**Lifting and swivelling unit for laboratory analysers**

**Who and why**
- We place analysers in laboratories, run them under contract and pay for every repair.
- Each needs a unit that raises and turns one arm with a needle or small gripper.

**Performance**
- Stroke 200 mm at 500 mm/s; swivel without end at 360°/s.
- Payload 0.5 kg on a 100 mm arm.
- At the arm's end: press down with 15 N to pierce foil, push sideways with 7 N to shift tube carriers.
- Side play at the arm's end 1 mm at most, and adjustable on site after wear.
- One cycle every 15 s, two shifts a day.

**Room and interfaces**
- 175 mm wide, 115 mm deep, 600 mm high with the full stroke, without arm and cables. Mass up to 3.2 kg.
- The analyser's wall has four M4 threads on 42.5 × 22 mm and two 4 mm pins, 42.5 mm apart at mid-height.
- Our arms clamp on a 12 mm round post over 10 mm of height, at the top of the unit.
- A 4 mm hose must pass along the swivel axis.
- The analyser supplies 24 V DC, two stepper drivers of up to 3 A a phase, home sensors and the stop circuit.

**Environment and faults**
- Indoors, wiped with alcohol. No open oil or grease above samples.
- If power fails the arm may sink, but nothing may break.
- A blocked arm must not damage the unit.

**Service**
- Either motor can be changed on site with hand tools while the unit stays bolted in.

**Volume, cost and maker**
- 1,700 a year, at €320 each ex works.
- The maker is a machining shop that assembles by hand, with €25,000 for new tooling in all.

---

**1. The arm's leverage sizes the drives**

The payload weighs only 5 N. Pressing with 15 N at 100 mm is harder, because it cocks whatever guides the lift. Pushing sideways with 7 N needs 0.7 N m. The drives are steppers, since the analyser has the drivers. I count on half their holding torque in motion.

**2. Both motors stand still**

A swivel motor on the lift carriage would add about 1 kg to the moving mass and a cable that flexes every 15 s. Instead, a square shaft slides through a sleeve that turns it. Neither axis disturbs the other, and no cable crosses a joint.

The lift needs a hold on a turning shaft. Ring grooves round the shaft could serve as a rack, but they would cut up the faces that it slides on. I put a separate rack 33 mm beside the shaft and join the two by a yoke at each end, with the shaft turning in plain bushes.

The rack's length follows: 203 mm between stops, 64 mm of housing, 3 mm of bracket and two 15 mm buffers make 300 mm.

**3. Rack and pinion for the lift**

A screw of 12 mm lead would need 2,500 rpm for 500 mm/s, too fast for a stepper on 24 V. A module 1 pinion with 35 teeth moves 110 mm a turn and needs 273 rpm. Its 38 mm diameter passes the 38.5 mm opening for the motor's pilot, so motor and pinion come off together.

- The motor is a NEMA 23, 1.9 N m, 2.8 A. At half torque the teeth give 0.95 / 0.0175 = 54 N.
- The worst arm points away from the rack: 133 mm of lever. I let the guide rings take it alone; their inner edges bear 43.5 mm apart. At a friction of 0.2 that costs 2 × 0.2 × 133 / 43.5 = 1.22 of the load, and the mesh's side push costs 4 N. (54 − 4) / 2.22 leaves 22 N.
- A NEMA 17 of 0.5 N m would leave under 7 N.

The pinion is acetal, which runs dry on the hard-anodised aluminium rack. In a stall, 109 N on one tooth gives 109 / (5 × 1 × 0.45) = 48 MPa at the root. A D-bore in acetal would see about 60 MPa on average along the motor shaft's flat, so a steel core takes the set screws.

**4. A belt with reduction for the swivel**

Dry bushes under belt pull are lossy, and I allow an efficiency of 0.55. A 1:1 belt would then give 0.95 × 0.55 = 0.52 N m, too little. Pulleys of 21 and 14 teeth give 0.78 N m. A gearhead on the swivel motor would add about half a kilogram, more than the mass limit leaves, and cost more than a larger pulley.

The 7 N side push asks for 76 N in the belt. A pull of 80 N on the motor puts 40 N in each run, so the slack run just stays taut (40 − 38 = 2 N). With 36 teeth of 5 mm pitch the motor stands 5.7 mm clear of the lower yoke as it passes.

**5. Two liners take out the play**

A ball spline needs grease and would take a large share of €320. Moulded liners with a 12.06 mm square bore run dry on the 12 mm shaft. Their 0.03 mm a side, on a 5 mm lever, allows 0.34° each way: 1.2 mm at the arm's end, more than the brief permits.

So the upper liner turns against the lower by up to 5° each way. A pin spanner turns its disc, and four M2.5 screws lock it. At 0.5 N m each clamps with about 1,000 N, and 4 × 1,000 × 0.13 × 12.25 mm holds 6.4 N m against a stall torque of 2.85 N m. Four pegs on each liner carry that torque, 65 N apiece.

**6. Sinking instead of a brake**

A brake costs money, width and mass. The frame may sink, so it lands on a polyurethane buffer, which is also its parking place. When the buffer first touches, the upper yoke's bush is still 3.4 mm above the disc's screws. The stop circuit should short the lift motor's phases to slow the descent.

**7. A plastic housing spared the large clamp loads**

A mould for a housing 64 mm deep, with thick sections and openings on five sides, would take more than the tooling budget. It is milled from acetal plate, which cuts fast and needs no coating. Acetal creeps under screws, so steel tubes take the preload of the analyser's M4 screws, and the bracket bears on the heads of brass inserts.

The bracket is 3 mm stainless sheet with one bend. Slots set belt tension and tooth backlash. Its shelf is open behind the swivel motor, so the belt passes straight through.

**8. The top post**

Each stub stands 15.8 mm out of its yoke. The rack screw's head takes 5 mm of that, so an arm 10 mm high clamps at the outer end and swings over it with 0.6 mm to spare once the shaft has settled by the 0.2 mm free at its lower end. A 5 mm bore passes the hose.

**How the pieces are made**

- Shaft and rack: extruded and drawn profiles, sawn and hard anodised. Two dies are cheap, and the long running faces need no milling. The rack's teeth are cut before anodising.
- Rack guide and liners: moulded in a dry-running acetal compound. These two small moulds take most of the tooling money. The liner's bore is broached parallel, so it bears over its whole length.
- Yokes: milled from aluminium bar.
- Sleeve, large pulley, stubs, pinion and core: turned, then milled or hobbed.
- Discs and pulley flange: laser-cut.
- Bought: motors, belt, small pulley, flanged bushes, buffers, inserts and screws.

**Assembly**

1. Press inserts, tubes and sleeve bushes into the housing. Add the rack guide and bracket.
2. Drop in the sleeve and screw the pulley on from below. Raise the belt, then fit the lower liner with its flange and disc.
3. Raise the swivel motor 7 mm nearer the shaft, into the slack belt. Pull it forward with 80 N and tighten.
4. Lay in the upper liner and slide in the shaft with its stubs. Turn the disc as far as the shaft still slides with 2 N, and lock it.
5. Add the rack and yokes, then the lift motor with its pinion, set to 0.1 mm backlash.

Each motor comes off by its own four screws. For a new belt, the lower yoke, swivel motor and pulley flange come off first.

**Check against the brief**

- Stroke: met, 200 mm with 1.5 mm over at each end.
- Speeds: 273 and 90 rpm at the motors; torque there to be tested with the analyser's drivers.
- Payload, 15 N press and 7 N push: calculated at 22 N and 7.8 N; friction to be tested.
- Endless swivel: open. The arm turns freely if the analyser's wall ends level with the housing's top. A tool hanging from the arm must be raised to pass the lift motor and the wall. The buyer has yet to agree to both.
- Play of 1 mm: to be tested after setting. The setting has no spring, so wear means resetting. It leaves the sleeve bushes' play: the drawn 0.05 mm moves a raised arm by 0.05 × 235 / 39.5 = 0.3 mm each way, before tolerances and wear. Their fit must be worked out.
- Room: met, 158 × 103 × 545 mm of 175 × 115 × 600.
- Mass: met by estimate, about 2.8 kg of 3.2.
- Wall, arm, hose, 24 V and 3 A: met, with screws on 42.5 × 22 mm, pins 42.5 mm apart, 10.6 mm of free post, a 5 mm bore and 2.8 A. A hose needs a rotary joint if the arm is to turn without end.
- No open grease: met. Resistance to alcohol and life at this duty: to be tested.
- Power failure: to be tested. I estimate that the buffer gives 2.8 mm in a free fall. At its peak that puts about 2 × 203 / 2.8 = 145 times the payload's weight on the arm, some 710 N, which post, guide and pinion aren't shown to bear. So the buyer must confirm that the stop circuit will short the phases. A load that points away from the rack may also jam the guide and stay up.
- Blocked arm: missed. By calculation the teeth bear a brief standing stall (48 MPa, with yield at about 65), but a crash at full speed can harm them. Before release the pinion, which the model still has fixed to its steel core with no clutch, must be driven through a spring-loaded slip clutch; a mere press fit would slacken as the acetal creeps and warms. The clutch must carry the 0.95 N m counted on in motion and let go below the 1.9 N m of a stall. Its spring and friction faces have still to be worked out, with room for them on the motor's shaft and through the 38.5 mm opening. It has to survive crashes at full speed, and it will add to the cost. The belt may jump in a stall, since 170 N slackens one run; home both axes afterwards.
- Motor change on site: met by layout; with the lift down, key and spanner reach every screw and nut. Worn sleeve bushes are a workshop job, which misses the adjustment on site: they must be made changeable there.
- €320 and the tooling budget: not costed; quotes for 1,700 a year are needed before release. Plain bushes, no brake and the milled housing serve them.
- The lower post can carry a tool too, but an arm that points forward there meets the swivel motor when raised.

design.py (build123d, millimetres) builds the pieces and their assembly, and ends with product, the parts list, where each made piece names the folder of its shop programs. Its other words: bodies: what moves as one, the first standing still; joins: how the copies of a body hold; joints: a tree, each at 0 in the pose drawn; flexible: thin and springy; stops: copies that meet at the end of a range; couples: gears, screws, belts and cables; cables: drawn only; order: each copy with the way it comes from, and how far; show: about six seconds of the product at work; stands: false if it is held, hung or bolted down; mounted: what a wall, door or bench holds; part_of: the larger machine; yearly: how many are made in a year; spec: the ratings, loads, sizes and flows of such a product; drives: what moves each axis; tools: tool points with their payload. Part 1 of 2:

FILE: design.py
"""Lift-and-swivel unit: a rack and pinion raises a square shaft, a toothed belt turns it. Both motors stand still."""
import math

from build123d import *


# Axes. x = y = 0 is the shaft's axis; depths count down from the housing's top face.
RACK_X = 33
FRAME_DROP, SHAFT_TURN = 0.5, 18
LEAD_IN = 0.5
EDGE = 0.3

# Screws: ISO 4762 head diameter and key, coarse pitch, clearance hole. Every thread in metal takes medium thread lock.
CAP_HEAD = {1.6: (3, 1.5), 2: (3.8, 1.5), 2.5: (4.5, 2), 5: (8.5, 4)}
PITCH = {1.6: 0.35, 2: 0.4, 2.5: 0.45, 4: 0.7, 5: 0.8}
CLEAR = {1.6: 1.8, 2: 2.2, 2.5: 2.7, 4: 4.5, 5: 5.5}
NUT_AF, NUT_H = 8, 4  # DIN 934 M5
BUTTON_D, BUTTON_H, BUTTON_KEY = 4.7, 1.4, 1.5  # ISO 7380 M2.5
WASHER_D, WASHER_BORE, WASHER_T = 9, 3.2, 0.8  # ISO 7093
SET_SCREW, SET_SCREW_L = 4, 5  # ISO 4026
SET_SCREW_ANGLES = (0, 90)  # one on the motor shaft's flat, one on its round
INSERT_D, INSERT_L, INSERT_HEAD_D, INSERT_HEAD_T = 6.4, 9.5, 7.9, 1.1  # headed M5 insert, at its hole's size

# Flanged polymer bushes, ISO 3547: bore, seat, length, flange diameter, flange thickness
YOKE_BUSH = (12, 14, 9, 20, 1)
SLEEVE_BUSH = (25, 28, 16.5, 35, 1.5)

# Rack and pinion, ISO 53 profile. The backlash comes off the metal rack, and a profile shift thickens the plastic teeth.
MODULE, PRESSURE_ANGLE, BACKLASH = 1, 20, 0.1
RACK_L, RACK_D = 300, 11.9  # cold-drawn profile, h11
RACK_FLAT = 5.3  # axis to the tooth tips
RACK_GAPS, RACK_FIRST_GAP = 88, 134.3  # the top gap, above the rack's middle
TANG_W, TANG_L = 9.95, 10
RACK_SCREW, RACK_SCREW_L, RACK_THREAD_L = 5, 16, 12.5
PINION_W = 5
PINION_TEETH, PINION_SHIFT = 35, 0.5
HUB_D, HUB_L = 18, 18
HUB_GAP = 2  # hub's end to the motor flange
CORE_SEAT_D, CORE_D, CORE_L, WHEEL_BORE = 14, 14.1, 20, 11.8  # knurled steel core in the hub
CORE_FLAT = 6  # axis to the flat that clocks the core, so that its threads lie under the hub's holes
HUB_SCREW_AT = 10
PINION_TURN = 180 - 4 * 360 / PINION_TEETH  # degrees from the front to the first set screw: four teeth short of the rack
RACK_PITCH = math.pi * MODULE
RACK_PITCH_LINE = RACK_FLAT - MODULE
PINION_R = MODULE * PINION_TEETH / 2
PINION_DATUM_R = PINION_R + PINION_SHIFT * MODULE  # axis to the rack's pitch line

# Yokes. Each has a heel behind the rack, with the buffer that ends the lift's travel.
YOKE_T = 8
YOKE_HEAD_W, YOKE_TAIL_W = 24, 16
YOKE_STEP_X, YOKE_BLEND = 16, 2.5
YOKE_SLOT_W, YOKE_SLOT_DEPTH = 10, 3
YOKE_INNER = RACK_L / 2 - YOKE_SLOT_DEPTH
HEEL_LEFT, HEEL_BACK, HEEL_R = 26, 17, 5
BUFFER_D, BUFFER_H, BUFFER_STUD, BUFFER_STUD_L, BUFFER_Y = 10, 15, 4, 6, 11.5

# Shaft and stubs
SQUARE, SQUARE_R = 12, 1  # cold-drawn profile, h9
SQUARE_DIAGONAL = math.sqrt(2) * (SQUARE - 2 * SQUARE_R) + 2 * SQUARE_R
GROOVE_W, GROOVE_DEPTH = 1, 0.3
SHAFT_BORE = 7.5
SHAFT_PLAY = 0.2  # at each yoke bush
SHAFT_L = 2 * (YOKE_INNER - YOKE_BUSH[4] - SHAFT_PLAY)
SEAT_D, SEAT_L = 8, 17
STUB_D, STUB_L = 11.96, 25  # 12 h9
STUB_AF, STUB_FLAT_L = 11.8, 16  # four narrow flats, in line with the square's faces
SPIGOT_D, SPIGOT_L = 8.02, 15  # a plain pilot, then a knurl that bites into the seat
STUB_BORE = 5  # passage for the tool's hose or wires
TOP = SHAFT_L / 2 + STUB_L + FRAME_DROP  # height of the housing's top face

# Housing
LEFT, RIGHT, CORNER = -28, 52, 1.5
FRONT, BACK = -20, 26
BLOCK_H, HOUSING_H = 42, 64
COLUMN_LEFT, COLUMN_RIGHT = 22, 43
COLUMN_FRONT = -15
APRON_LEFT, APRON_FRONT, APRON_R = -14, 22, 6  # wall behind the pulley
WINDOW_LEFT, WINDOW_TOP, WINDOW_BOTTOM = 25, 10, 53.5
WINDOW_FLOOR, WINDOW_R = 4.5, 3.5
NUT_ROOM_FRONT, NUT_ROOM_BACK = -10, 12  # a spanner reaches the lift motor's rear nuts from above and below
MOUNT_X, MOUNT_PITCH_X, MOUNT_PITCH_Z, MOUNT_DEPTH = -1, 42.5, 22, 22
# The host's four ISO 4762 M4 screws (1.5 N m) clamp steel tubes, not the plastic, and its two ISO 8734 pins locate the unit.
MOUNT_RECESS_D = 8  # DIN 974-1 counterbore for M4
MOUNT_RECESS_L, MOUNT_SEAT_D = 4.5, 6.3
MOUNT_TUBE_D, MOUNT_TUBE_WALL = 6.35, 0.7  # drawn tube, pressed in under each recess
MOUNT_TUBE_L = BACK - FRONT - MOUNT_RECESS_L
DOWEL_D, DOWEL_L, DOWEL_DRILL, DOWEL_DRILL_L = 4, 8, 3.8, 9  # H7, in the back face
FLANGE_RECESS_D = 35.2
KEEPER_X = 16  # screws that keep the sleeve bushes in
KEEPER_Y = 12.5
KEEPER_SCREW, KEEPER_SCREW_L, KEEPER_THREAD_L = 2.5, 6, 6
FIX_Y, FIX_DEPTHS, FOOT_FIX_X, FOOT_FIX_Y = 19, (12, 51), 27, 20  # bracket screws: two in the side, one in the foot
FIX_SCREW, FIX_SCREW_L, FIX_HOLE_L, INSERT_RECESS_D = 5, 16, 14.5, 8

# Rack guide
GUIDE_SEAT_D, GUIDE_D, GUIDE_BORE, GUIDE_FLARE = 15, 14.9, 12.2, 0.2
GUIDE_FLANGE_D, GUIDE_FLANGE_AF, GUIDE_FLANGE_T = 19, 17, 1.5
GUIDE_SLOT_W, GUIDE_WINDOW_R = 17.2, 0.8
DRAFT = 1

# Belt drive, HTD 5M (ISO 13050)
BELT_PITCH, BELT_W = 5, 10
BELT_TEETH = 36
BELT_BACK, BELT_LAND, BELT_TOOTH_W, BELT_TOOTH_H = 1.17, 0.57, 3, 2
SLEEVE_TEETH, MOTOR_TEETH = 21, 14
HTD_GROOVE_W, HTD_GROOVE_DEPTH, HTD_TIP_R = 3.2, 2.16, 0.4
PULLEY_TOP, PULLEY_FACE, PULLEY_RIM = 46, 11.5, 1.5
SLEEVE_RIM_D, MOTOR_RIM_D = 40, 25.4
RIM_BEVEL_W, RIM_BEVEL_H = 2, 0.4  # leads the belt in between the sleeve pulley's flanges
SWAGE_D, SWAGE_H = 16, 0.4  # the rims that hold the motor pulley's flanges
INDEX_W, INDEX_DEPTH = 3, 1.5  # notch in the lower flange for the host's home sensor
SLEEVE_PITCH_R, MOTOR_PITCH_R = (n * BELT_PITCH / (2 * math.pi) for n in (SLEEVE_TEETH, MOTOR_TEETH))
BELT_FREE = BELT_TEETH * BELT_PITCH - math.pi * (SLEEVE_PITCH_R + MOTOR_PITCH_R)
BELT_CENTRES = (BELT_FREE + math.sqrt(BELT_FREE**2 - 8 * (SLEEVE_PITCH_R - MOTOR_PITCH_R) ** 2)) / 4
BELT_SLANT = math.asin((SLEEVE_PITCH_R - MOTOR_PITCH_R) / BELT_CENTRES)
BELT_RUN = BELT_CENTRES * math.cos(BELT_SLANT)

# Sleeve, its pulley, liners and discs
SLEEVE_PLAY = 0.2  # at each thrust face: the housing grows more than the sleeve when warm
JOURNAL_D, SLEEVE_BORE = 24.95, 17  # 25 h9
RING_D, RING_H = 30, 4
RELIEF_D, RELIEF_W = 21.8, 2.65  # the disc screws' holes run out in it
COLLAR_D = 28
SOCKET_D, SOCKET_L = 25, 2  # centres the pulley on the sleeve
SLEEVE_L = BLOCK_H + 2 * SLEEVE_PLAY + SOCKET_L
COLLAR_H = PULLEY_TOP - BLOCK_H - SLEEVE_PLAY
PULLEY_L = COLLAR_H + PULLEY_RIM + PULLEY_FACE
TIE_R, TIE_SCREW, TIE_SCREW_L, TIE_THREAD_L = 10.5, 2, 8, 5.5  # pulley to sleeve
LINER_D, LINER_L, EAR_W, EAR_T = 19.8, 9, 4.3, 2.5
LINER_SQUARE, LINER_STOCK = 12.06, 0.2  # the bore is broached parallel, and bears over its length
LINER_SEAT_D, LINER_SEAT_L, EAR_SLOT_DEPTH = 20, 9.3, 2.8
# Pegs on the liners' ears carry the torque into the upper disc and the pulley's flange; the liner screws only keep the pegs in.
PEG_R, PEG_D, PEG_HOLE_D, PEG_H = 11, 3.08, 3, 1.2
# A pin spanner turns the upper disc, and the liner with it, to take up the shaft's backlash when new and after wear.
SPANNER_R, SPANNER_ANGLE, SPANNER_HOLE_D = 13, 25, 1.6
EAR_SLOT_W = {"upper": 6.3, "lower": 4.5}
LINER_SETTING = 5  # degrees each way
LINER_DRAFT = 0.5
DISC_T, RIM_T = 0.91, 1.52
DISC_SQUARE, DISC_SQUARE_R = 13, 1.5
DISC_SCREW, DISC_THREAD_L = 2.5, 4.5
DISC_SCREW_R = {"upper": 12.25, "lower": 12}
DISC_SCREW_L = {"upper": 4, "lower": 6}
LINER_SCREW, LINER_SCREW_R, LINER_SCREW_L, LINER_THREAD_L = 1.6, 8, 6, 6

# NEMA 23 stepper motor
MOTOR_S, MOTOR_CORNER_R, MOTOR_FLANGE_T = 56.4, 2, 5
MOTOR_HOLES, MOTOR_HOLE_D = 47.14, 5.1
PILOT_D, PILOT_H = 38.1, 1.6
AXLE_D, AXLE_L, AXLE_FLAT, AXLE_FLAT_L = 6.35, 20.6, 5.8, 15
FRONT_CAP_L, STACK_L, REAR_CAP_L = 10, 54, 11
MOTOR_L = FRONT_CAP_L + STACK_L + REAR_CAP_L
NOTCH, NOTCH_R, NOTCH_BLEND = 9.1, 4.5, 2
PACK_T, SEAM_W, SEAM_DEPTH = 1.5, 0.8, 0.08  # laminations drawn in packs of three
CASE_SCREW_AT, CASE_SCREW_D, CASE_SCREW_L = (15.7, -24.5), 3, 70
CASE_HEAD_D, CASE_HEAD_H, CASE_POCKET_W, CASE_POCKET_DEPTH = 5.6, 2.4, 7.5, 3.3
OUTLET_S, OUTLET_R, OUTLET_PROUD, OUTLET_BORE, OUTLET_NECK = 12, 1, 1, 5.2, 8
OUTLET_PLATE_AT, OUTLET_AT = 68.5, 69.5  # from the flange's face
MOTOR_SCREW, MOTOR_SCREW_L = 5, 16
STATOR_BORE, STATOR_BACK_D, CAP_ROOM_D, CAP_WALL = 35, 49, 50, 2
POLES, POLE_W, SHOE_W, SHOE_T, POLE_TEETH = 8, 5, 11.6, 1.8, 6
COIL_IN, COIL_OUT, COIL_T = 19.6, 23.6, 3.2
ROTOR_D, ROTOR_TEETH, ROTOR_SLOT, ROTOR_L = 34.7, 50, 0.9, 52
MAGNET_D, MAGNET_T = 31, 3
BEARING_BORE, BEARING_D, BEARING_W, BALL_D, BALLS = 8, 22, 7, 3.9, 7  # 608
WAVE_T, BOSS_D = 0.6, 27
BOARD_D, BOARD_BORE, BOARD_T = 48, 30, 1
WIRE_D, WIRE_PITCH, WIRE_BEND = 1.2, 1.25, 4  # AWG 22
LEAD_RISE, LEAD_OUT = 12, 14  # outlet to plug on the lift and the swivel motor
PLUG_W, PLUG_T, PLUG_L, PLUG_PITCH = 12.3, 4.2, 7.8, 2.5  # JST XH, four ways

# Places of the motors
LIFT_Y, LIFT_DEPTH = -(RACK_PITCH_LINE + PINION_DATUM_R), 31.5
SWIVEL_X = 2
SWIVEL_Y = -math.sqrt(BELT_CENTRES**2 - SWIVEL_X**2)

# Motor bracket
SHEET_T = 3.04
BEND_R = SHEET_T  # the tightest bend that the sheet bears
SHEET_CORNER_R = 3
SHELF_FRONT, SHELF_STEP_X, UPRIGHT_FRONT = -77, 33, -53
PILOT_HOLE_D, RACK_HOLE_D = 38.5, 13
WAY_LEFT, WAY_RIGHT = -16, 18  # the pilot's slot is open to the back: the pulley's flange and the whole belt pass straight through the shelf
HOOK_TRAVEL = 7  # so much nearer the shaft, the motor pulley's flange passes through the slack belt
TENSION_TRAVEL, MESH_TRAVEL = 3, 2  # of the swivel and the lift motor in their slots

# The lift's travel, from buffer to buffer: the upper one lands on the housing, the lower one meets the bracket
LIFT_DOWN = RACK_L / 2 - BUFFER_H - FRAME_DROP
LIFT_UP = RACK_L / 2 - BUFFER_H + FRAME_DROP - HOUSING_H - SHEET_T
STROKE = 200  # in work, midway between the buffers
OVERRUN = (LIFT_DOWN + LIFT_UP - STROKE) / 2

MOUNT_POINTS = [(MOUNT_X + i * MOUNT_PITCH_X / 2, -MOUNT_DEPTH + k * MOUNT_PITCH_Z / 2) for i in (-1, 1) for k in (-1, 1)]
DOWEL_POINTS = [(MOUNT_X + i * MOUNT_PITCH_X / 2, -MOUNT_DEPTH) for i in (-1, 1)]
KEEPER_POINTS = [(i * KEEPER_X, k * KEEPER_Y) for i, k in ((1, 1), (-1, 1), (-1, -1), (1, -1))]
MOTOR_POINTS = [(i * MOTOR_HOLES / 2, k * MOTOR_HOLES / 2) for i, k in ((1, 1), (-1, 1), (-1, -1), (1, -1))]
ON_FLOOR = (Align.CENTER, Align.CENTER, Align.MIN)
HANGING = (Align.CENTER, Align.CENTER, Align.MAX)
FLIP = Rot(180, 0, 0)
ENDS = (Location(), FLIP)
FIXINGS = [*[Plane.YZ.offset(RIGHT).location * Pos(FIX_Y, -depth) for depth in FIX_DEPTHS], Pos(FOOT_FIX_X, FOOT_FIX_Y, -HOUSING_H) * FLIP]


def polar(radius, degrees):
    return radius * math.cos(math.radians(degrees)), radius * math.sin(math.radians(degrees))


def ring_points(radius, start=0):
    return [polar(radius, start + 90 * k) for k in range(4)]


def circles(part, diameter):
    """The circular edges of that diameter."""
    return part.edges().filter_by(GeomType.CIRCLE).filter_by(lambda e: abs(2 * e.radius - diameter) < 0.001)


def rims(part, diameter, end):
    """The lowest (0) or highest (-1) circular edges of that diameter."""
    return circles(part, diameter).group_by(Axis.Z)[end]


def drilled_depth(d, thread_l):
    return thread_l + 3 * PITCH[d]


def tapped_holes(d, thread_l):
    """Blind tapped holes, down from the current locations."""
    Cylinder(d / 2, thread_l, align=HANGING, mode=Mode.SUBTRACT)
    Cylinder((d - PITCH[d]) / 2, drilled_depth(d, thread_l), align=HANGING, mode=Mode.SUBTRACT)


def chamfered_bar(diameter, length):
    """What the lathe leaves of a profile whose ends it chamfers."""
    with BuildPart() as bar:
        Cylinder(diameter / 2 + LEAD_IN, length)
        chamfer(bar.edges().filter_by(GeomType.CIRCLE), 2 * LEAD_IN)
    return bar.part


def corners_at(sketch, *points):
    return [v for v in sketch.vertices() if any(math.dist((v.X, v.Y), p) < 0.01 for p in points)]


# ---------------------------------------------------------------- fixed part


def make_housing():
    """Origin: the shaft's axis in the top face."""
    top, underside = Plane.XY, Plane((0, 0, -BLOCK_H), x_dir=(1, 0, 0), z_dir=(0, 0, -1))
    with BuildPart() as housing:
        with BuildSketch() as plan:
            with Locations((LEFT, FRONT)):
                Rectangle(RIGHT - LEFT, BACK - FRONT, align=Align.MIN)
            chamfer(plan.vertices().group_by(Axis.X)[0], CORNER)
        extrude(amount=-BLOCK_H)
        # rack column, and the apron behind the pulley
        with BuildSketch(Plane.XY.offset(-HOUSING_H)) as leg:
            Polygon((COLUMN_LEFT, COLUMN_FRONT), (RIGHT, COLUMN_FRONT), (RIGHT, BACK), (APRON_LEFT, BACK),
                    (APRON_LEFT, APRON_FRONT), (COLUMN_LEFT, APRON_FRONT), align=None)
            fillet(corners_at(leg, (COLUMN_LEFT, APRON_FRONT)), APRON_R)
        extrude(amount=HOUSING_H - BLOCK_H)
        # seats of the sleeve bushes (H7), with the screws that keep them
        Cylinder(SLEEVE_BUSH[1] / 2, BLOCK_H, align=HANGING, mode=Mode.SUBTRACT)
        for face in (top, underside):
            with Locations(face):
                Cylinder(FLANGE_RECESS_D / 2, SLEEVE_BUSH[4], align=HANGING, mode=Mode.SUBTRACT)
                with Locations(*KEEPER_POINTS):
                    tapped_holes(KEEPER_SCREW, KEEPER_THREAD_L)
        chamfer(circles(housing, SLEEVE_BUSH[1]), LEAD_IN)
        # seat of the rack guide, and the slot that clocks its flange
        with Locations((RACK_X, 0)):
            Cylinder(GUIDE_SEAT_D / 2, HOUSING_H, align=HANGING, mode=Mode.SUBTRACT)
        with Locations((COLUMN_LEFT, 0, -HOUSING_H)):
            Box(RIGHT - COLUMN_LEFT, GUIDE_SLOT_W, GUIDE_FLANGE_T, align=(Align.MIN, Align.CENTER, Align.MIN), mode=Mode.SUBTRACT)
        chamfer(rims(housing, GUIDE_SEAT_D, 0), LEAD_IN)
        # window for the pinion
        with BuildSketch(Plane.YZ.offset(RIGHT)):
            with Locations((WINDOW_FLOOR, -WINDOW_TOP)):
                RectangleRounded(BACK - FRONT, WINDOW_BOTTOM - WINDOW_TOP, WINDOW_R, align=Align.MAX)
        extrude(amount=WINDOW_LEFT - RIGHT, mode=Mode.SUBTRACT)
        # room for the lift motor's rear nuts
        with BuildSketch(Plane.YZ.offset(RIGHT)):
            with Locations((NUT_ROOM_BACK, 0)):
                Rectangle(NUT_ROOM_BACK - NUT_ROOM_FRONT, HOUSING_H, align=Align.MAX)
            with Locations((0, -WINDOW_TOP)):
                Rectangle(-FRONT, HOUSING_H, align=Align.MAX)
        extrude(amount=COLUMN_RIGHT - RIGHT, mode=Mode.SUBTRACT)
        # seats of the mounting tubes, which go in from the back, and holes for the host's pins
        with Locations(Plane.XZ.offset(-FRONT)):
            with Locations(*MOUNT_POINTS):
                CounterBoreHole(MOUNT_SEAT_D / 2, MOUNT_RECESS_D / 2, MOUNT_RECESS_L, BACK - FRONT)
        with Locations(*[Plane.XZ.offset(-BACK).location * Pos(x, z) * FLIP for x, z in DOWEL_POINTS]):
            CounterBoreHole(DOWEL_DRILL / 2, DOWEL_D / 2, DOWEL_L, DOWEL_DRILL_L)
        chamfer((circles(housing, MOUNT_SEAT_D) + circles(housing, DOWEL_D)).group_by(Axis.Y)[-1], EDGE)
        # inserts for the bracket's screws
        with Locations(*FIXINGS):
            CounterBoreHole(INSERT_D / 2, INSERT_RECESS_D / 2, INSERT_HEAD_T, FIX_HOLE_L)
    return housing.part


def make_mount_tube():
    """Takes the preload of a host's screw; its origin is the end that stands on the host. The knurl near that end is drawn plain"""
    with BuildPart() as tube:
        Cylinder(MOUNT_TUBE_D / 2, MOUNT_TUBE_L, align=ON_FLOOR)
        Hole(MOUNT_TUBE_D / 2 - MOUNT_TUBE_WALL)
    return tube.part


def motor_slots(travel, turn):
    """A NEMA 23 face at the current location, slotted so that the motor can be set."""
    SlotCenterToCenter(travel, PILOT_HOLE_D, rotation=turn, mode=Mode.SUBTRACT)
    with Locations(*MOTOR_POINTS):
        SlotCenterToCenter(travel, CLEAR[MOTOR_SCREW], rotation=turn, mode=Mode.SUBTRACT)


def shelf_sketch():
    """The bracket's level leg as far as the bend: it carries the swivel motor, and its tab lies under the rack column."""
    bend = RIGHT - BEND_R
    with BuildSketch() as shelf:
        Polygon((LEFT, SHELF_FRONT), (SHELF_STEP_X, SHELF_FRONT), (COLUMN_RIGHT, UPRIGHT_FRONT), (bend, UPRIGHT_FRONT), (bend, COLUMN_FRONT),
                (COLUMN_RIGHT, COLUMN_FRONT), (COLUMN_RIGHT, BACK), (COLUMN_LEFT, BACK), (COLUMN_LEFT, COLUMN_FRONT + COLUMN_LEFT - WAY_RIGHT),
                (WAY_RIGHT, COLUMN_FRONT), (WAY_RIGHT, SWIVEL_Y), (WAY_LEFT, SWIVEL_Y), (WAY_LEFT, COLUMN_FRONT), (LEFT, COLUMN_FRONT), align=None)
        fillet([v for v in shelf.vertices() if v.X < bend - 0.01], SHEET_CORNER_R)
        with Locations((RACK_X, 0)):
            Circle(RACK_HOLE_D / 2, mode=Mode.SUBTRACT)
        with Locations((FOOT_FIX_X, FOOT_FIX_Y)):
            Circle(CLEAR[FIX_SCREW] / 2, mode=Mode.SUBTRACT)
        with Locations((SWIVEL_X, SWIVEL_Y)):  # sets the belt's tension
            motor_slots(TENSION_TRAVEL, 90)
        SlotCenterPoint((SWIVEL_X, SWIVEL_Y + HOOK_TRAVEL / 2), (SWIVEL_X, SWIVEL_Y + HOOK_TRAVEL), PILOT_HOLE_D, mode=Mode.SUBTRACT)
    return shelf.sketch


def upright_sketch():
    """The bracket's upright leg above the bend, in y and z: it carries the lift motor."""
    with BuildSketch() as upright:
        with Locations((UPRIGHT_FRONT, BEND_R)):
            Rectangle(BACK - UPRIGHT_FRONT, HOUSING_H - BEND_R, align=Align.MIN)
        fillet(corners_at(upright, (UPRIGHT_FRONT, HOUSING_H), (BACK, HOUSING_H), (BACK, BEND_R)), SHEET_CORNER_R)
        with Locations((LIFT_Y, HOUSING_H - LIFT_DEPTH)):  # sets the pinion's backlash; the pinion passes the pilot's slot
            motor_slots(MESH_TRAVEL, 0)
        with Locations(*[(FIX_Y, HOUSING_H - depth) for depth in FIX_DEPTHS]):
            Circle(CLEAR[FIX_SCREW] / 2, mode=Mode.SUBTRACT)
    return upright.sketch


def make_motor_bracket():
    """Origin: the shaft's axis, level with the shelf's upper face."""
    shelf, upright = shelf_sketch(), Plane.YZ.offset(RIGHT) * upright_sketch()
    with BuildPart() as bracket:
        extrude(shelf, amount=SHEET_T, dir=(0, 0, -1))
        with BuildSketch(Plane.XZ.offset(-COLUMN_FRONT)):
            with Locations((RIGHT - BEND_R, BEND_R)):
                Circle(BEND_R + SHEET_T)
                Circle(BEND_R, mode=Mode.SUBTRACT)
                Rectangle(BEND_R + SHEET_T, BEND_R + SHEET_T, align=(Align.MIN, Align.MAX), mode=Mode.INTERSECT)
        extrude(amount=COLUMN_FRONT - UPRIGHT_FRONT)
        extrude(upright, amount=SHEET_T, dir=(1, 0, 0))
    return bracket.part


def guide_window():
    """The guide's window seen from the side, in y and z, with draft on both ends."""
    open_y = -GUIDE_D
    lean = (WINDOW_FLOOR - open_y) * math.tan(math.radians(DRAFT))
    with BuildSketch(Plane.YZ) as window:
        Polygon((WINDOW_FLOOR, -WINDOW_TOP), (open_y, lean - WINDOW_TOP), (open_y, -lean - WINDOW_BOTTOM), (WINDOW_FLOOR, -WINDOW_BOTTOM), align=None)
        fillet(window.vertices().filter_by(lambda v: v.X > 0), GUIDE_WINDOW_R)
    return window.sketch


def make_rack_guide():
    """Two rings guide the rack, and the back between them takes the push of the mesh. Origin: the middle of the top end."""
    window, bore, flare = guide_window(), GUIDE_BORE / 2, GUIDE_FLARE / 2
    with BuildPart() as guide:
        Cylinder(GUIDE_D / 2, HOUSING_H, align=HANGING)
        with BuildSketch(Plane.XY.offset(-HOUSING_H)):
            Circle(GUIDE_FLANGE_D / 2)
            Rectangle(GUIDE_FLANGE_D, GUIDE_FLANGE_AF, mode=Mode.INTERSECT)
        extrude(amount=GUIDE_FLANGE_T)
        fillet(rims(guide, GUIDE_D, 0), LEAD_IN)
        with BuildSketch(Plane.XZ):  # the bore widens through each ring toward its end
            Polygon((0, 0), (0, -HOUSING_H), (bore + flare, -HOUSING_H), (bore, -WINDOW_BOTTOM), (bore, -WINDOW_TOP), (bore + flare, 0), align=None)
        revolve(axis=Axis.Z, mode=Mode.SUBTRACT)
        chamfer(circles(guide, 2 * (bore + flare)) + rims(guide, GUIDE_D, -1), EDGE)
        extrude(window, amount=GUIDE_D, both=True, mode=Mode.SUBTRACT)
    return guide.part


# ---------------------------------------------------------------- sliding frame and shaft


def rack_section():
    with BuildSketch() as section:
        Circle(RACK_D / 2)
        with Locations((0, -RACK_FLAT)):
            Rectangle(RACK_D, RACK_D, align=(Align.CENTER, Align.MAX), mode=Mode.SUBTRACT)
    return section.sketch


def make_rack():
    """Origin: the middle of its axis; the teeth look toward -y."""
    slope = math.tan(math.radians(PRESSURE_ANGLE))
    half_gap = RACK_PITCH / 4 + BACKLASH / 2
    root, mouth = half_gap - 1.25 * MODULE * slope, half_gap + 2 * MODULE * slope
    section, bar = rack_section(), chamfered_bar(RACK_D, RACK_L)
    with BuildPart() as rack:
        extrude(section, amount=RACK_L / 2, both=True)
        with BuildSketch(Plane.YZ):
            with Locations(*[(-RACK_PITCH_LINE, RACK_FIRST_GAP - k * RACK_PITCH) for k in range(RACK_GAPS)]):
                Polygon((1.25 * MODULE, -root), (1.25 * MODULE, root), (-2 * MODULE, mouth), (-2 * MODULE, -mouth), align=None)
        extrude(amount=RACK_D, both=True, mode=Mode.SUBTRACT)
        with Locations(*[end * Pos(0, 0, RACK_L / 2) for end in ENDS]):
            with GridLocations(TANG_W + RACK_D, 0, 2, 1):  # flats for the yoke's slot
                Box(RACK_D, RACK_D, TANG_L, align=HANGING, mode=Mode.SUBTRACT)
            tapped_holes(RACK_SCREW, RACK_THREAD_L)
        chamfer(rack.edges().filter_by(Axis.Y).filter_by(lambda e: abs(e.center().Z) > RACK_L / 2 - 0.01), EDGE)
        add(bar, mode=Mode.INTERSECT)
    return rack.part


def yoke_sketch():
    """The lower yoke's outline, with the heel on +y."""
    head, tail = YOKE_HEAD_W / 2, YOKE_TAIL_W / 2
    with BuildSketch() as outline:
        Polygon((-head, -head), (YOKE_STEP_X, -head), (YOKE_STEP_X + head - tail, -tail), (RACK_X + tail, -tail),
                (RACK_X + tail, HEEL_BACK), (YOKE_STEP_X + HEEL_BACK - head, HEEL_BACK), (YOKE_STEP_X, head), (-head, head), align=None)
        fillet([v for v in outline.vertices() if 0 < v.X < RACK_X or v.Y > head + 1], YOKE_BLEND)
    return outline.sketch


def make_lower_yoke():
    """Origin: the bush's axis in the inner face; the body lies below."""
    outline = yoke_sketch()
    with BuildPart() as yoke:
        extrude(outline, amount=YOKE_T, dir=(0, 0, -1))
        Hole(YOKE_BUSH[1] / 2)  # H7 seat of the ISO 3547 bush
        chamfer(rims(yoke, YOKE_BUSH[1], -1), LEAD_IN)
        with Locations((RACK_X, 0)):
            Box(YOKE_SLOT_W, YOKE_HEAD_W, YOKE_SLOT_DEPTH, align=HANGING, mode=Mode.SUBTRACT)
            Hole(CLEAR[RACK_SCREW] / 2)
        with BuildSketch():  # the buffer stands level with the rack's end
            with Locations((HEEL_LEFT, YOKE_TAIL_W / 2)):
                RectangleRounded(YOKE_HEAD_W, YOKE_HEAD_W, HEEL_R, align=Align.MIN)
        extrude(amount=-YOKE_SLOT_DEPTH, mode=Mode.SUBTRACT)
        with Locations((RACK_X, BUFFER_Y)):
            Hole(BUFFER_STUD / 2)
    return yoke.part


def make_yoke():
    """The upper yoke: the lower one's mirror image."""
    lower = make_lower_yoke()
    with BuildPart() as yoke:
        mirror(lower, about=Plane.XZ)
    return yoke.part


def shaft_section():
    with BuildSketch() as section:
        RectangleRounded(SQUARE, SQUARE, SQUARE_R)
        with PolarLocations(SQUARE / 2, 4):
            Polygon((-GROOVE_DEPTH, 0), (GROOVE_DEPTH, -GROOVE_W), (GROOVE_DEPTH, GROOVE_W), align=None, mode=Mode.SUBTRACT)
        Circle(SHAFT_BORE / 2, mode=Mode.SUBTRACT)
    return section.sketch


def make_shaft():
    """Origin: the middle of its axis."""
    section, bar = shaft_section(), chamfered_bar(SQUARE_DIAGONAL, SHAFT_L)
    with BuildPart() as shaft:
        extrude(section, amount=SHAFT_L / 2, both=True)
        add(bar, mode=Mode.INTERSECT)
        with Locations(*[end * Pos(0, 0, SHAFT_L / 2) for end in ENDS]):
            Cylinder(SEAT_D / 2, SEAT_L, align=HANGING, mode=Mode.SUBTRACT)
        chamfer(rims(shaft, SEAT_D, 0) + rims(shaft, SEAT_D, -1), LEAD_IN)
    return shaft.part


def make_stub():
    """Journal and tool end; its origin is the shoulder. The spigot's knurl is drawn plain"""
    with BuildPart() as stub:
        Cylinder(STUB_D / 2, STUB_L, align=ON_FLOOR)
        Cylinder(SPIGOT_D / 2, SPIGOT_L, align=HANGING)
        Hole(STUB_BORE / 2)
        chamfer(rims(stub, STUB_D, -1) + rims(stub, SPIGOT_D, 0), LEAD_IN)
        with BuildSketch(Plane.XY.offset(STUB_L)):
            Circle(STUB_D)
            Rectangle(STUB_AF, STUB_AF, mode=Mode.SUBTRACT)
        extrude(amount=-STUB_FLAT_L, mode=Mode.SUBTRACT)
    return stub.part


# ---------------------------------------------------------------- pinion


def set_screw_holes(diameter, height=0):
    with Locations(*[Pos(0, 0, height) * Rot(0, 0, angle) * Rot(0, 90, 0) for angle in SET_SCREW_ANGLES]):
        Cylinder(diameter / 2, MOTOR_RIM_D, align=ON_FLOOR, mode=Mode.SUBTRACT)


def pinion_sketch():
    """Involute teeth, one of them on +x."""
    pressure = math.radians(PRESSURE_ANGLE)
    base, root, tip = PINION_R * math.cos(pressure), PINION_DATUM_R - 1.25 * MODULE, PINION_DATUM_R + MODULE
    step, thickness = 360 / PINION_TEETH, RACK_PITCH / 2 + 2 * PINION_SHIFT * MODULE * math.tan(pressure)

    def half_tooth(radius):
        roll = math.acos(base / radius)
        return math.degrees(thickness / (2 * PINION_R) + math.tan(pressure) - pressure - math.tan(roll) + roll)

    start = PINION_DATUM_R - 0.85 * MODULE  # the root's round begins here
    with BuildSketch() as wheel:
        with BuildLine():
            for k in range(PINION_TEETH):
                rising, falling = ([polar(r, k * step + side * half_tooth(r)) for r in (start, PINION_DATUM_R, tip)] for side in (-1, 1))
                ThreePointArc(*rising)
                ThreePointArc(rising[-1], polar(tip, k * step), falling[-1])
                ThreePointArc(*falling[::-1])
                ThreePointArc(falling[0], polar(root, (k + 0.5) * step), polar(start, (k + 1) * step - half_tooth(start)))
        make_face()
    return wheel.sketch


def core_section(diameter):
    """A round with the flat on -x, opposite the first set screw."""
    with BuildSketch() as section:
        Circle(diameter / 2)
        with Locations((-CORE_FLAT, 0)):
            Rectangle(diameter, diameter, align=(Align.MAX, Align.CENTER), mode=Mode.SUBTRACT)
    return section.sketch


def make_pinion():
    """Origin: the hub's end."""
    wheel, seat = Plane.XY.offset(HUB_L) * pinion_sketch(), core_section(CORE_SEAT_D)
    with BuildPart() as pinion:
        Cylinder(HUB_D / 2, HUB_L, align=ON_FLOOR)
        chamfer(rims(pinion, HUB_D, 0), EDGE)
        extrude(wheel, amount=PINION_W, dir=(0, 0, 1))
        with Locations(FLIP):
            CounterSinkHole(WHEEL_BORE / 2, CORE_SEAT_D / 2 + EDGE, HUB_L + PINION_W, 90)
        extrude(seat, amount=CORE_L, mode=Mode.SUBTRACT)
        set_screw_holes(CLEAR[SET_SCREW], HUB_SCREW_AT)
    return pinion.part


def make_pinion_core():
    """Takes the set screws; its origin is the motor's end. The knurl that drives the plastic is drawn plain"""
    section = core_section(CORE_D + 2 * LEAD_IN)
    with BuildPart() as core:
        Cylinder(CORE_D / 2, CORE_L, align=ON_FLOOR)
        Hole(AXLE_D / 2)  # H7 for the NEMA 23 shaft
        chamfer(rims(core, CORE_D, -1) + rims(core, AXLE_D, 0), LEAD_IN)
        extrude(section, amount=CORE_L, mode=Mode.INTERSECT)
        set_screw_holes(SET_SCREW, HUB_SCREW_AT)
    return core.part


# ---------------------------------------------------------------- sleeve


def ear_sketch(width):
    """A cross on the square's diagonals: the liner's ears, or their slots."""
    with BuildSketch() as ears:
        for turn in (45, 135):
            SlotCenterToCenter(2 * TIE_R, width, rotation=turn)
    return ears.sketch


def groove_points(teeth):
    """Half an HTD 5M groove on +x: its bottom, where its round meets the tip's, and where that meets the land."""
    outside, round_r = teeth * BELT_PITCH / (2 * math.pi) - BELT_LAND, HTD_GROOVE_W / 2
    centre, tip = outside - HTD_GROOVE_DEPTH + round_r, outside - HTD_TIP_R
    turn = math.degrees(math.acos((centre**2 + tip**2 - (round_r + HTD_TIP_R) ** 2) / (2 * centre * tip)))
    (x, y), share = polar(tip, turn), round_r / (round_r + HTD_TIP_R)
    return Vector(centre - round_r, 0), Vector(centre + share * (x - centre), share * y), Vector(polar(outside, turn))


def pulley_sketch(teeth):
    bottom, flank, land = groove_points(teeth)
    flank_2, land_2 = Vector(flank.X, -flank.Y), Vector(land.X, -land.Y)
    with BuildSketch() as wheel:
        with BuildLine():
            for k in range(teeth):
                a, b, c, d, e = (p.rotate(Axis.Z, 360 * k / teeth) for p in (land_2, flank_2, bottom, flank, land))
                RadiusArc(a, b, -HTD_TIP_R)
                ThreePointArc(b, c, d)
                RadiusArc(d, e, -HTD_TIP_R)
                RadiusArc(e, a.rotate(Axis.Z, 360 / teeth), -land.length)
        make_face()
    return wheel.sketch


def rim_bevel(face_z):
    """Section of the bevel on a flange of the sleeve's pulley, whose belt side looks down from that height."""
    edge = SLEEVE_RIM_D / 2
    with BuildSketch(Plane.XZ) as bevel:
        Polygon((edge - RIM_BEVEL_W, face_z), (edge, face_z), (edge, face_z + RIM_BEVEL_H), align=None)
    return bevel.sketch


def make_sleeve():
    """Origin: the underside of its ring."""
    slots = Plane.XY.offset(RING_H) * ear_sketch(EAR_SLOT_W["upper"])
    with BuildPart() as sleeve:
        Cylinder(RING_D / 2, RING_H, align=ON_FLOOR)
        Cylinder(RELIEF_D / 2, RELIEF_W, align=HANGING)
        with Locations((0, 0, -RELIEF_W)):
            Cylinder(JOURNAL_D / 2, SLEEVE_L - RELIEF_W, align=HANGING)
        with Locations((0, 0, RING_H)):
            CounterBoreHole(SLEEVE_BORE / 2, LINER_SEAT_D / 2, LINER_SEAT_L, RING_H + SLEEVE_L)
        chamfer(rims(sleeve, JOURNAL_D, 0) + rims(sleeve, LINER_SEAT_D, -1), EDGE)
        extrude(slots, amount=-EAR_SLOT_DEPTH, mode=Mode.SUBTRACT)
        with Locations(*ring_points(DISC_SCREW_R["upper"])):
            Cylinder(DISC_SCREW / 2, RING_H, align=ON_FLOOR, mode=Mode.SUBTRACT)
        with Locations(*[Pos(x, y, -SLEEVE_L) * FLIP for x, y in ring_points(TIE_R, 45)]):
            tapped_holes(TIE_SCREW, TIE_THREAD_L)
    return sleeve.part


def make_sleeve_pulley():
    """Origin: the toothed end, which looks down in the unit."""
    wheel, slots, bevel = pulley_sketch(SLEEVE_TEETH), ear_sketch(EAR_SLOT_W["lower"]), rim_bevel(PULLEY_FACE)
    with BuildPart() as pulley:
        extrude(wheel, amount=PULLEY_FACE)
        with Locations((0, 0, PULLEY_FACE)):
            Cylinder(SLEEVE_RIM_D / 2, PULLEY_RIM, align=ON_FLOOR)
            Cylinder(COLLAR_D / 2, PULLEY_RIM + COLLAR_H, align=ON_FLOOR)
        revolve(bevel, Axis.Z, mode=Mode.SUBTRACT)
        with Locations((0, 0, PULLEY_L)):
            CounterBoreHole(SLEEVE_BORE / 2, SOCKET_D / 2, SOCKET_L, PULLEY_L)
        Cylinder(LINER_SEAT_D / 2, LINER_SEAT_L, align=ON_FLOOR, mode=Mode.SUBTRACT)
        chamfer(rims(pulley, SOCKET_D, -1) + rims(pulley, LINER_SEAT_D, 0), EDGE)
        extrude(slots, amount=PULLEY_FACE, mode=Mode.SUBTRACT)  # the screws to the sleeve sit at the bottom of the ear slots
        with Locations(*ring_points(TIE_R, 45)):
            Hole(CLEAR[TIE_SCREW] / 2)
        with Locations(*[Pos(x, y) * FLIP for x, y in ring_points(DISC_SCREW_R["lower"])]):
            tapped_holes(DISC_SCREW, DISC_THREAD_L)
    return pulley.part


def disc_sketch(diameter, end):
    with BuildSketch() as disc:
        Circle(diameter / 2)
        RectangleRounded(DISC_SQUARE, DISC_SQUARE, DISC_SQUARE_R, mode=Mode.SUBTRACT)
        with PolarLocations(0, 2, angular_range=180):  # notches for the liner's screws
            SlotCenterToCenter(2 * LINER_SCREW_R, CLEAR[LINER_SCREW], mode=Mode.SUBTRACT)
        with PolarLocations(DISC_SCREW_R[end], 4):
            if end == "upper":
                SlotCenterToCenter(DISC_SCREW_R[end] * math.radians(2 * LINER_SETTING), CLEAR[DISC_SCREW], rotation=90, mode=Mode.SUBTRACT)
            else:
                Circle(CLEAR[DISC_SCREW] / 2, mode=Mode.SUBTRACT)
    return disc.sketch


def upper_disc_sketch():
    plain = disc_sketch(RING_D, "upper")
    with BuildSketch() as disc:
        add(plain)
        with PolarLocations(SPANNER_R, 2, start_angle=SPANNER_ANGLE):
            Circle(SPANNER_HOLE_D / 2, mode=Mode.SUBTRACT)
    return disc.sketch


def flange_sketch():
    plain = disc_sketch(SLEEVE_RIM_D, "lower")
    with BuildSketch() as flange:
        add(plain)
        with Locations((0, -SLEEVE_RIM_D / 2)):
            Rectangle(INDEX_W, 2 * INDEX_DEPTH, mode=Mode.SUBTRACT)
    return flange.sketch


def make_upper_disc():
    outline = upper_disc_sketch()
    with BuildPart() as disc:
        extrude(outline, amount=DISC_T)
        with Locations(*ring_points(PEG_R, 45)):
            Hole(PEG_HOLE_D / 2)
    return disc.part


def make_lower_disc():
    outline = disc_sketch(RING_D, "lower")
    with BuildPart() as disc:
        extrude(outline, amount=DISC_T)
    return disc.part


def make_pulley_flange():
    """Origin: the middle of the belt's side."""
    outline, bevel = flange_sketch(), rim_bevel(0)
    with BuildPart() as flange:
        extrude(outline, amount=RIM_T)
        revolve(bevel, Axis.Z, mode=Mode.SUBTRACT)
        with Locations(*ring_points(PEG_R, 45)):
            Hole(PEG_HOLE_D / 2)
    return flange.part


def liner_blank():
    """The liner as it leaves the mould, with stock in its bore. Origin: the face under the disc."""
    ears, cored = ear_sketch(EAR_W), LINER_SQUARE - 2 * LINER_STOCK
    with BuildPart() as liner:
        with BuildSketch():
            Circle(LINER_D / 2)
        extrude(amount=-LINER_L, taper=LINER_DRAFT)
        chamfer(liner.edges().group_by(Axis.Z)[0], EDGE)
        extrude(ears, amount=-EAR_T)
        with BuildSketch():
            RectangleRounded(cored, cored, SQUARE_R - LINER_STOCK)
        extrude(amount=-LINER_L, taper=-LINER_DRAFT, mode=Mode.SUBTRACT)
        for end in (0, -1):
            chamfer(liner.faces().sort_by(Axis.Z)[end].inner_wires()[0].edges(), LEAD_IN)
        with Locations(*ring_points(PEG_R, 45)):
            Cylinder(PEG_D / 2, PEG_H, align=ON_FLOOR)
        chamfer(rims(liner, PEG_D, -1), EDGE)
    return liner.part


def make_liner():
    blank = liner_blank()
    with BuildPart() as liner:
        add(blank)
        with BuildSketch():
            RectangleRounded(LINER_SQUARE, LINER_SQUARE, SQUARE_R)
        extrude(amount=-LINER_L, mode=Mode.SUBTRACT)
        with PolarLocations(LINER_SCREW_R, 4):
            tapped_holes(LINER_SCREW, LINER_THREAD_L)
    return liner.part


# ---------------------------------------------------------------- bought: belt drive

BELT_ANGLE = math.degrees(math.atan2(SWIVEL_Y, SWIVEL_X))
# Along the pitch line, from where the belt leaves the sleeve pulley: the first tooth, and the motor pulley's turn that takes it
BELT_PHASE = (math.radians(BELT_ANGLE + 90 - SHAFT_TURN) - BELT_SLANT) * SLEEVE_PITCH_R % BELT_PITCH
MOTOR_PULLEY_TURN = BELT_ANGLE + 90 - math.degrees(BELT_SLANT + (BELT_PHASE - BELT_RUN) % BELT_PITCH / MOTOR_PITCH_R)


def belt_point(s, h):
    """The point s along the belt, clockwise, and h outside its pitch line. The sleeve is at the origin, the motor on +x."""
    s %= BELT_TEETH * BELT_PITCH
    leaves = math.pi / 2 - BELT_SLANT
    for centre, radius, start, wrap in ((BELT_CENTRES, MOTOR_PITCH_R, leaves, 2 * leaves), (0, SLEEVE_PITCH_R, -leaves, 2 * (math.pi - leaves))):
        if s < BELT_RUN + radius * wrap or centre == 0:
            ahead, angle = max(BELT_RUN - s, 0), start - max(s - BELT_RUN, 0) / radius
            return (centre + (radius + h) * math.cos(angle) - ahead * math.sin(angle), (radius + h) * math.sin(angle) + ahead * math.cos(angle))
        s -= BELT_RUN + radius * wrap


def make_belt():
    with BuildPart() as belt:
        with BuildSketch():
            with BuildLine():
                wrap = MOTOR_PITCH_R * (math.pi - 2 * BELT_SLANT)
                a, b, c, d = (belt_point(s, BELT_BACK) for s in (0, BELT_RUN, BELT_RUN + wrap, 2 * BELT_RUN + wrap))
                Line(a, b)
                ThreePointArc(b, (BELT_CENTRES + MOTOR_PITCH_R + BELT_BACK, 0), c)
                Line(c, d)
                ThreePointArc(d, (-SLEEVE_PITCH_R - BELT_BACK, 0), a)
            make_face()
            with BuildLine():
                for k in range(BELT_TEETH):
                    s = BELT_PHASE + k * BELT_PITCH
                    start, end = belt_point(s - BELT_TOOTH_W / 2, -BELT_LAND), belt_point(s + BELT_TOOTH_W / 2, -BELT_LAND)
                    ThreePointArc(start, belt_point(s, -BELT_LAND - BELT_TOOTH_H), end)
                    Line(end, belt_point(s + BELT_PITCH - BELT_TOOTH_W / 2, -BELT_LAND))
            make_face(mode=Mode.SUBTRACT)
        extrude(amount=BELT_W / 2, both=True)
    return belt.part


def make_motor_pulley():
    """Hubless, with two flanges and two set screws in the tooth face. Origin: the middle of the face."""
    wheel = pulley_sketch(MOTOR_TEETH)
    with BuildPart() as pulley:
        extrude(wheel, amount=PULLEY_FACE / 2, both=True)
        with Locations(*[(0, 0, side * (PULLEY_FACE + PULLEY_RIM) / 2) for side in (-1, 1)]):
            Cylinder(MOTOR_RIM_D / 2, PULLEY_RIM)
        with Locations(*[end * Pos(0, 0, PULLEY_FACE / 2 + PULLEY_RIM) for end in ENDS]):
            Cylinder(SWAGE_D / 2, SWAGE_H, align=ON_FLOOR)
        Hole(AXLE_D / 2)
        chamfer(circles(pulley, MOTOR_RIM_D) + circles(pulley, AXLE_D), EDGE)
        set_screw_holes(SET_SCREW)
    return pulley.part


# ---------------------------------------------------------------- bought: stepper motor
# Origin of its parts: the flange's face. The shaft points to +z, the leads leave at -y.

BEARING_DEPTHS = (CAP_WALL - PILOT_H + BEARING_W / 2, MOTOR_L - CAP_WALL - WAVE_T - BEARING_W / 2)
STACK_MIDDLE = FRONT_CAP_L + STACK_L / 2
CASE_SCREWS = [Rot(0, 0, 90 * k) * Pos(*CASE_SCREW_AT, -CASE_POCKET_DEPTH) for k in range(4)]


def motor_sketch():
    """The body's outline, notched at the corners for the heads of the mounting screws."""
    with BuildSketch() as outline:
        Rectangle(MOTOR_S, MOTOR_S)
        with GridLocations(MOTOR_S, MOTOR_S, 2, 2):
            RectangleRounded(2 * NOTCH, 2 * NOTCH, NOTCH_R, mode=Mode.SUBTRACT)
        fillet([v for v in outline.vertices() if max(abs(v.X), abs(v.Y)) > MOTOR_S / 2 - 0.01], NOTCH_BLEND)
    return outline.sketch

def make_motor_front_cap():
    outline = motor_sketch()
    with BuildPart() as cap:
        with BuildSketch():
            RectangleRounded(MOTOR_S, MOTOR_S, MOTOR_CORNER_R)
        extrude(amount=-MOTOR_FLANGE_T)
        extrude(outline, amount=-FRONT_CAP_L)
        chamfer(cap.faces().sort_by(Axis.Z)[0].edges(), EDGE / 2)
        Cylinder(PILOT_D / 2, PILOT_H, align=ON_FLOOR)
        chamfer(rims(cap, PILOT_D, -1), EDGE)
        with BuildSketch(Plane.XY.offset(-MOTOR_FLANGE_T)):  # room for the coil ends
            Circle(CAP_ROOM_D / 2)
            Circle(BOSS_D / 2, mode=Mode.SUBTRACT)
        extrude(amount=-FRONT_CAP_L, mode=Mode.SUBTRACT)
        with Locations((0, 0, PILOT_H - CAP_WALL)):
            Cylinder(BEARING_D / 2, FRONT_CAP_L, align=HANGING, mode=Mode.SUBTRACT)
        Hole(BEARING_BORE / 2 + 2)
        with Locations(*MOTOR_POINTS):
            Hole(MOTOR_HOLE_D / 2)
        with Locations(*CASE_SCREWS):
            Hole(CASE_SCREW_D / 2 + 0.1)
            Cylinder(CASE_POCKET_W / 2, CASE_POCKET_DEPTH, align=ON_FLOOR, mode=Mode.SUBTRACT)
            Box(CASE_POCKET_W, CASE_POCKET_W, CASE_POCKET_DEPTH, align=(Align.CENTER, Align.MAX, Align.MIN), mode=Mode.SUBTRACT)
    return cap.part


def make_motor_stator():
    outline = motor_sketch()
    with BuildSketch() as room:  # what the laminations leave open: the bore and eight slots
        Circle(STATOR_BACK_D / 2)
        with PolarLocations(0, POLES):
            Rectangle(STATOR_BACK_D, POLE_W, align=(Align.MIN, Align.CENTER), mode=Mode.SUBTRACT)
        Circle(STATOR_BORE / 2 + SHOE_T, mode=Mode.SUBTRACT)
        Circle(STATOR_BORE / 2)
        with PolarLocations(STATOR_BORE / 2 + SHOE_T / 2, POLES, start_angle=180 / POLES):
            Rectangle(2 * SHOE_T, math.pi * STATOR_BORE / POLES - SHOE_W)
        with Locations(*[Rot(0, 0, 360 * (pole / POLES + (k + 1 - POLE_TEETH / 2) / ROTOR_TEETH)) * Pos(STATOR_BORE / 2, 0)
                         for pole in range(POLES) for k in range(POLE_TEETH - 1)]):
            Rectangle(1.5 * ROTOR_SLOT, ROTOR_SLOT)
        with Locations(*[(place.position.X, place.position.Y) for place in CASE_SCREWS]):
            Circle(CASE_SCREW_D / 2 + 0.1)
    with BuildPart() as pack:
        extrude(outline, amount=PACK_T / 2, both=True)
        for face in (0, -1):
            end = pack.faces().sort_by(Axis.Z)[face]
            chamfer(end.edges(), SEAM_DEPTH, SEAM_W / 2, reference=end)
    with BuildPart() as stator:
        with Locations(*[(0, 0, -FRONT_CAP_L - (k + 0.5) * PACK_T) for k in range(round(STACK_L / PACK_T))]):
            add(pack.part)
        extrude(room.sketch, amount=MOTOR_L, dir=(0, 0, -1), mode=Mode.SUBTRACT)
    return stator.part


def make_motor_winding():
    with BuildPart() as winding:
        with BuildSketch(*[Plane(Rot(0, 0, 360 * k / POLES) * Plane.YZ.offset(COIL_IN).location) for k in range(POLES)]):
            with Locations((0, -STACK_MIDDLE)):
                RectangleRounded(POLE_W + 2 * COIL_T, STACK_L + 2 * COIL_T, COIL_T)
                Rectangle(POLE_W, STACK_L, mode=Mode.SUBTRACT)
        extrude(amount=COIL_OUT - COIL_IN)
    return winding.part


def make_motor_board():
    """Joins the coils into two phases and takes the four leads."""
    with BuildPart() as board:
        with Locations((0, 0, -FRONT_CAP_L - STACK_L - COIL_T)):
            Cylinder(BOARD_D / 2, BOARD_T, align=HANGING)
            Hole(BOARD_BORE / 2)
    return board.part


def make_motor_rear_cap():
    outline = Plane.XY.offset(-MOTOR_L) * motor_sketch()
    with BuildPart() as cap:
        extrude(outline, amount=REAR_CAP_L)
        fillet(cap.faces().sort_by(Axis.Z)[0].edges(), 2 * EDGE)
        chamfer(cap.faces().sort_by(Axis.Z)[-1].edges(), EDGE / 2)
        with BuildSketch(Plane.XY.offset(CAP_WALL - MOTOR_L)):
            Circle(CAP_ROOM_D / 2)
            Circle(BOSS_D / 2, mode=Mode.SUBTRACT)
            Circle(BEARING_D / 2)
        extrude(amount=REAR_CAP_L, mode=Mode.SUBTRACT)
        Hole(BEARING_BORE / 2 + 0.5)
        with Locations(*CASE_SCREWS):
            Hole(CASE_SCREW_D / 2)
        with Locations((0, -MOTOR_S / 2, -OUTLET_AT)):
            Box(OUTLET_NECK, MOTOR_S - BOARD_D, OUTLET_NECK, mode=Mode.SUBTRACT)
    return cap.part


def make_motor_outlet():
    with BuildPart() as outlet:
        with BuildSketch(Plane.XZ.offset(MOTOR_S / 2)):
            with Locations((0, -OUTLET_PLATE_AT)):
                RectangleRounded(OUTLET_S, OUTLET_S, OUTLET_R)
        extrude(amount=OUTLET_PROUD)
        with Locations(Plane.XZ.offset(MOTOR_S / 2).location * Pos(0, -OUTLET_AT)):
            Box(OUTLET_NECK, OUTLET_NECK, (MOTOR_S - CAP_ROOM_D) / 2, align=HANGING)
            Hole(OUTLET_BORE / 2)
    return outlet.part


def make_motor_rotor():
    """Shaft, and two toothed cups half a tooth apart round the magnet."""
    cup_l = (ROTOR_L - MAGNET_T) / 2
    with BuildPart() as rotor:
        Cylinder(AXLE_D / 2, AXLE_L, align=ON_FLOOR)
        chamfer(rims(rotor, AXLE_D, -1), EDGE)
        with Locations((AXLE_FLAT - AXLE_D / 2, 0, AXLE_L)):
            Box(AXLE_D, AXLE_D, AXLE_FLAT_L, align=(Align.MIN, Align.CENTER, Align.MAX), mode=Mode.SUBTRACT)
        Cylinder(BEARING_BORE / 2, BEARING_DEPTHS[1] + BEARING_W / 2, align=HANGING)
        with Locations((0, 0, -sum(BEARING_DEPTHS) / 2)):  # shoulders for the inner rings
            Cylinder(BEARING_BORE / 2 + 1, BEARING_DEPTHS[1] - BEARING_DEPTHS[0] - BEARING_W)
        with Locations((0, 0, -STACK_MIDDLE)):
            Cylinder(MAGNET_D / 2, MAGNET_T)
        for side, turn in ((1, 0), (-1, 180 / ROTOR_TEETH)):
            with BuildSketch(Plane.XY.offset(side * MAGNET_T / 2 - STACK_MIDDLE)):
                Circle(ROTOR_D / 2)
                with PolarLocations(ROTOR_D / 2, ROTOR_TEETH, start_angle=turn):
                    Rectangle(2 * ROTOR_SLOT, ROTOR_SLOT, mode=Mode.SUBTRACT)
            extrude(amount=side * cup_l)
    return rotor.part


BALL_R = (BEARING_BORE + BEARING_D) / 4


def make_motor_bearing_outer():
    """Outer ring and balls as one, without the cage"""
    with BuildPart() as ring:
        Cylinder(BEARING_D / 2, BEARING_W)
        Hole(BALL_R + 0.4 * BALL_D)
        with PolarLocations(BALL_R, BALLS):
            Sphere(BALL_D / 2)
    return ring.part


def make_motor_bearing_inner():
    with BuildPart() as ring:
        Cylinder(BALL_R - 0.35 * BALL_D, BEARING_W)
        Hole(BEARING_BORE / 2)
        Torus(BALL_R, BALL_D / 2 + 0.03, mode=Mode.SUBTRACT)
    return ring.part


def make_motor_wave_washer():
    """Preloads the rear bearing; drawn flat"""
    with BuildPart() as washer:
        with Locations((0, 0, CAP_WALL - MOTOR_L)):
            Cylinder(BEARING_D / 2 - 0.2, WAVE_T, align=ON_FLOOR)
            Hole(BALL_R + 0.4 * BALL_D)
    return washer.part


def make_motor_case_screw():
    with BuildPart() as screw:
        Cylinder(CASE_HEAD_D / 2, CASE_HEAD_H, align=ON_FLOOR)
        fillet(rims(screw, CASE_HEAD_D, -1), 0.6 * CASE_HEAD_H)
        Cylinder(CASE_SCREW_D / 2, CASE_SCREW_L, align=HANGING)
        with Locations(*[Pos(0, 0, CASE_HEAD_H) * Rot(0, 0, turn) for turn in (0, 90)]):
            Box(CASE_SCREW_D, 0.7, CASE_HEAD_H / 2, align=HANGING, mode=Mode.SUBTRACT)
    return screw.part


def make_motor_plug():
    """Origin: the face where the wires go in; it plugs toward +z."""
    with BuildPart() as plug:
        Box(PLUG_W, PLUG_T, PLUG_L, align=ON_FLOOR)
        chamfer(plug.faces().sort_by(Axis.Z)[-1].edges(), EDGE)
        with Locations((0, PLUG_T / 2)):  # key ribs
            with GridLocations(3 * PLUG_PITCH, 0, 2, 1):
                Box(1, 1.6, PLUG_L - 1, align=ON_FLOOR)
        with GridLocations(PLUG_PITCH, 0, 4, 1):
            Cylinder(WIRE_D / 2 + 0.1, 2, align=ON_FLOOR, mode=Mode.SUBTRACT)
            with Locations((0, 0, PLUG_L)):
                Box(0.9, 0.9, PLUG_L / 2, align=HANGING, mode=Mode.SUBTRACT)
    return plug.part


# ---------------------------------------------------------------- bought: bushes and fasteners


def flanged_bush(bore, seat, length, flange, thickness):
    """Origin: the flange's underside."""
    with BuildPart() as bush:
        Cylinder(flange / 2, thickness, align=ON_FLOOR)
        Cylinder(seat / 2, length - thickness, align=HANGING)
        Hole(bore / 2)
        chamfer(rims(bush, seat, 0) + rims(bush, bore, -1), EDGE)
    return bush.part


def cap_screw(d, length):
    head, key = CAP_HEAD[d]
    with BuildPart() as screw:
        Cylinder(head / 2, d, align=ON_FLOOR)
        Cylinder(d / 2, length, align=HANGING)
        chamfer(rims(screw, head, -1) + rims(screw, d, 0), 0.1 * d)
        with BuildSketch(Plane.XY.offset(d)):
            RegularPolygon(key / 2, 6, major_radius=False)
        extrude(amount=-0.55 * d, mode=Mode.SUBTRACT)
    return screw.part


def make_set_screw():
    with BuildPart() as screw:
        Cylinder(SET_SCREW / 2, SET_SCREW_L, align=HANGING)
        chamfer(rims(screw, SET_SCREW, 0), LEAD_IN)
        with BuildSketch():
            RegularPolygon(SET_SCREW / 4, 6, major_radius=False)
        extrude(amount=-SET_SCREW / 2, mode=Mode.SUBTRACT)
    return screw.part


def make_keeper_screw():
    with BuildPart() as screw:
        with BuildSketch(Plane.XZ):
            with BuildLine():
                Polyline((BUTTON_D / 2, 0.2), (BUTTON_D / 2, 0), (0, 0), (0, BUTTON_H), (1, BUTTON_H))
                RadiusArc((1, BUTTON_H), (BUTTON_D / 2, 0.2), KEEPER_SCREW)
            make_face()
        revolve(axis=Axis.Z)
        Cylinder(KEEPER_SCREW / 2, KEEPER_SCREW_L, align=HANGING)
        chamfer(rims(screw, KEEPER_SCREW, 0), EDGE)
        with BuildSketch(Plane.XY.offset(BUTTON_H)):
            RegularPolygon(BUTTON_KEY / 2, 6, major_radius=False)
        extrude(amount=-1, mode=Mode.SUBTRACT)
    return screw.part


def make_keeper_washer():
    with BuildPart() as washer:
        Cylinder(WASHER_D / 2, WASHER_T, align=ON_FLOOR)
        Hole(WASHER_BORE / 2)
    return washer.part


def make_motor_nut():
    with BuildPart() as nut:
        Cylinder(0.6 * NUT_AF, NUT_H, align=ON_FLOOR)
        chamfer(nut.edges().filter_by(GeomType.CIRCLE), 0.1 * NUT_AF + 0.05)
        with BuildSketch():
            RegularPolygon(NUT_AF / 2, 6, major_radius=False)
        extrude(amount=NUT_H, mode=Mode.INTERSECT)
        Hole(MOTOR_SCREW / 2)
    return nut.part


def make_insert():
    """The bracket bears on its head, so no plastic is clamped. Origin: the head's face."""
    with BuildPart() as insert:
        Cylinder(INSERT_HEAD_D / 2, INSERT_HEAD_T, align=HANGING)
        Cylinder(INSERT_D / 2, INSERT_HEAD_T + INSERT_L, align=HANGING)
        chamfer(rims(insert, INSERT_D, 0), EDGE)
        Hole(FIX_SCREW / 2)
    return insert.part


def make_buffer():
    """Origin: the face that it is screwed down on."""
    with BuildPart() as buffer:
        Cylinder(BUFFER_D / 2, BUFFER_H, align=ON_FLOOR)
        Cylinder(BUFFER_STUD / 2, BUFFER_STUD_L, align=HANGING)
        chamfer(rims(buffer, BUFFER_D, -1) + rims(buffer, BUFFER_STUD, 0), LEAD_IN)
    return buffer.part


def make_yoke_bush():
    return flanged_bush(*YOKE_BUSH)


def make_sleeve_bush():
    return flanged_bush(*SLEEVE_BUSH)


def make_motor_screw():
    return cap_screw(MOTOR_SCREW, MOTOR_SCREW_L)
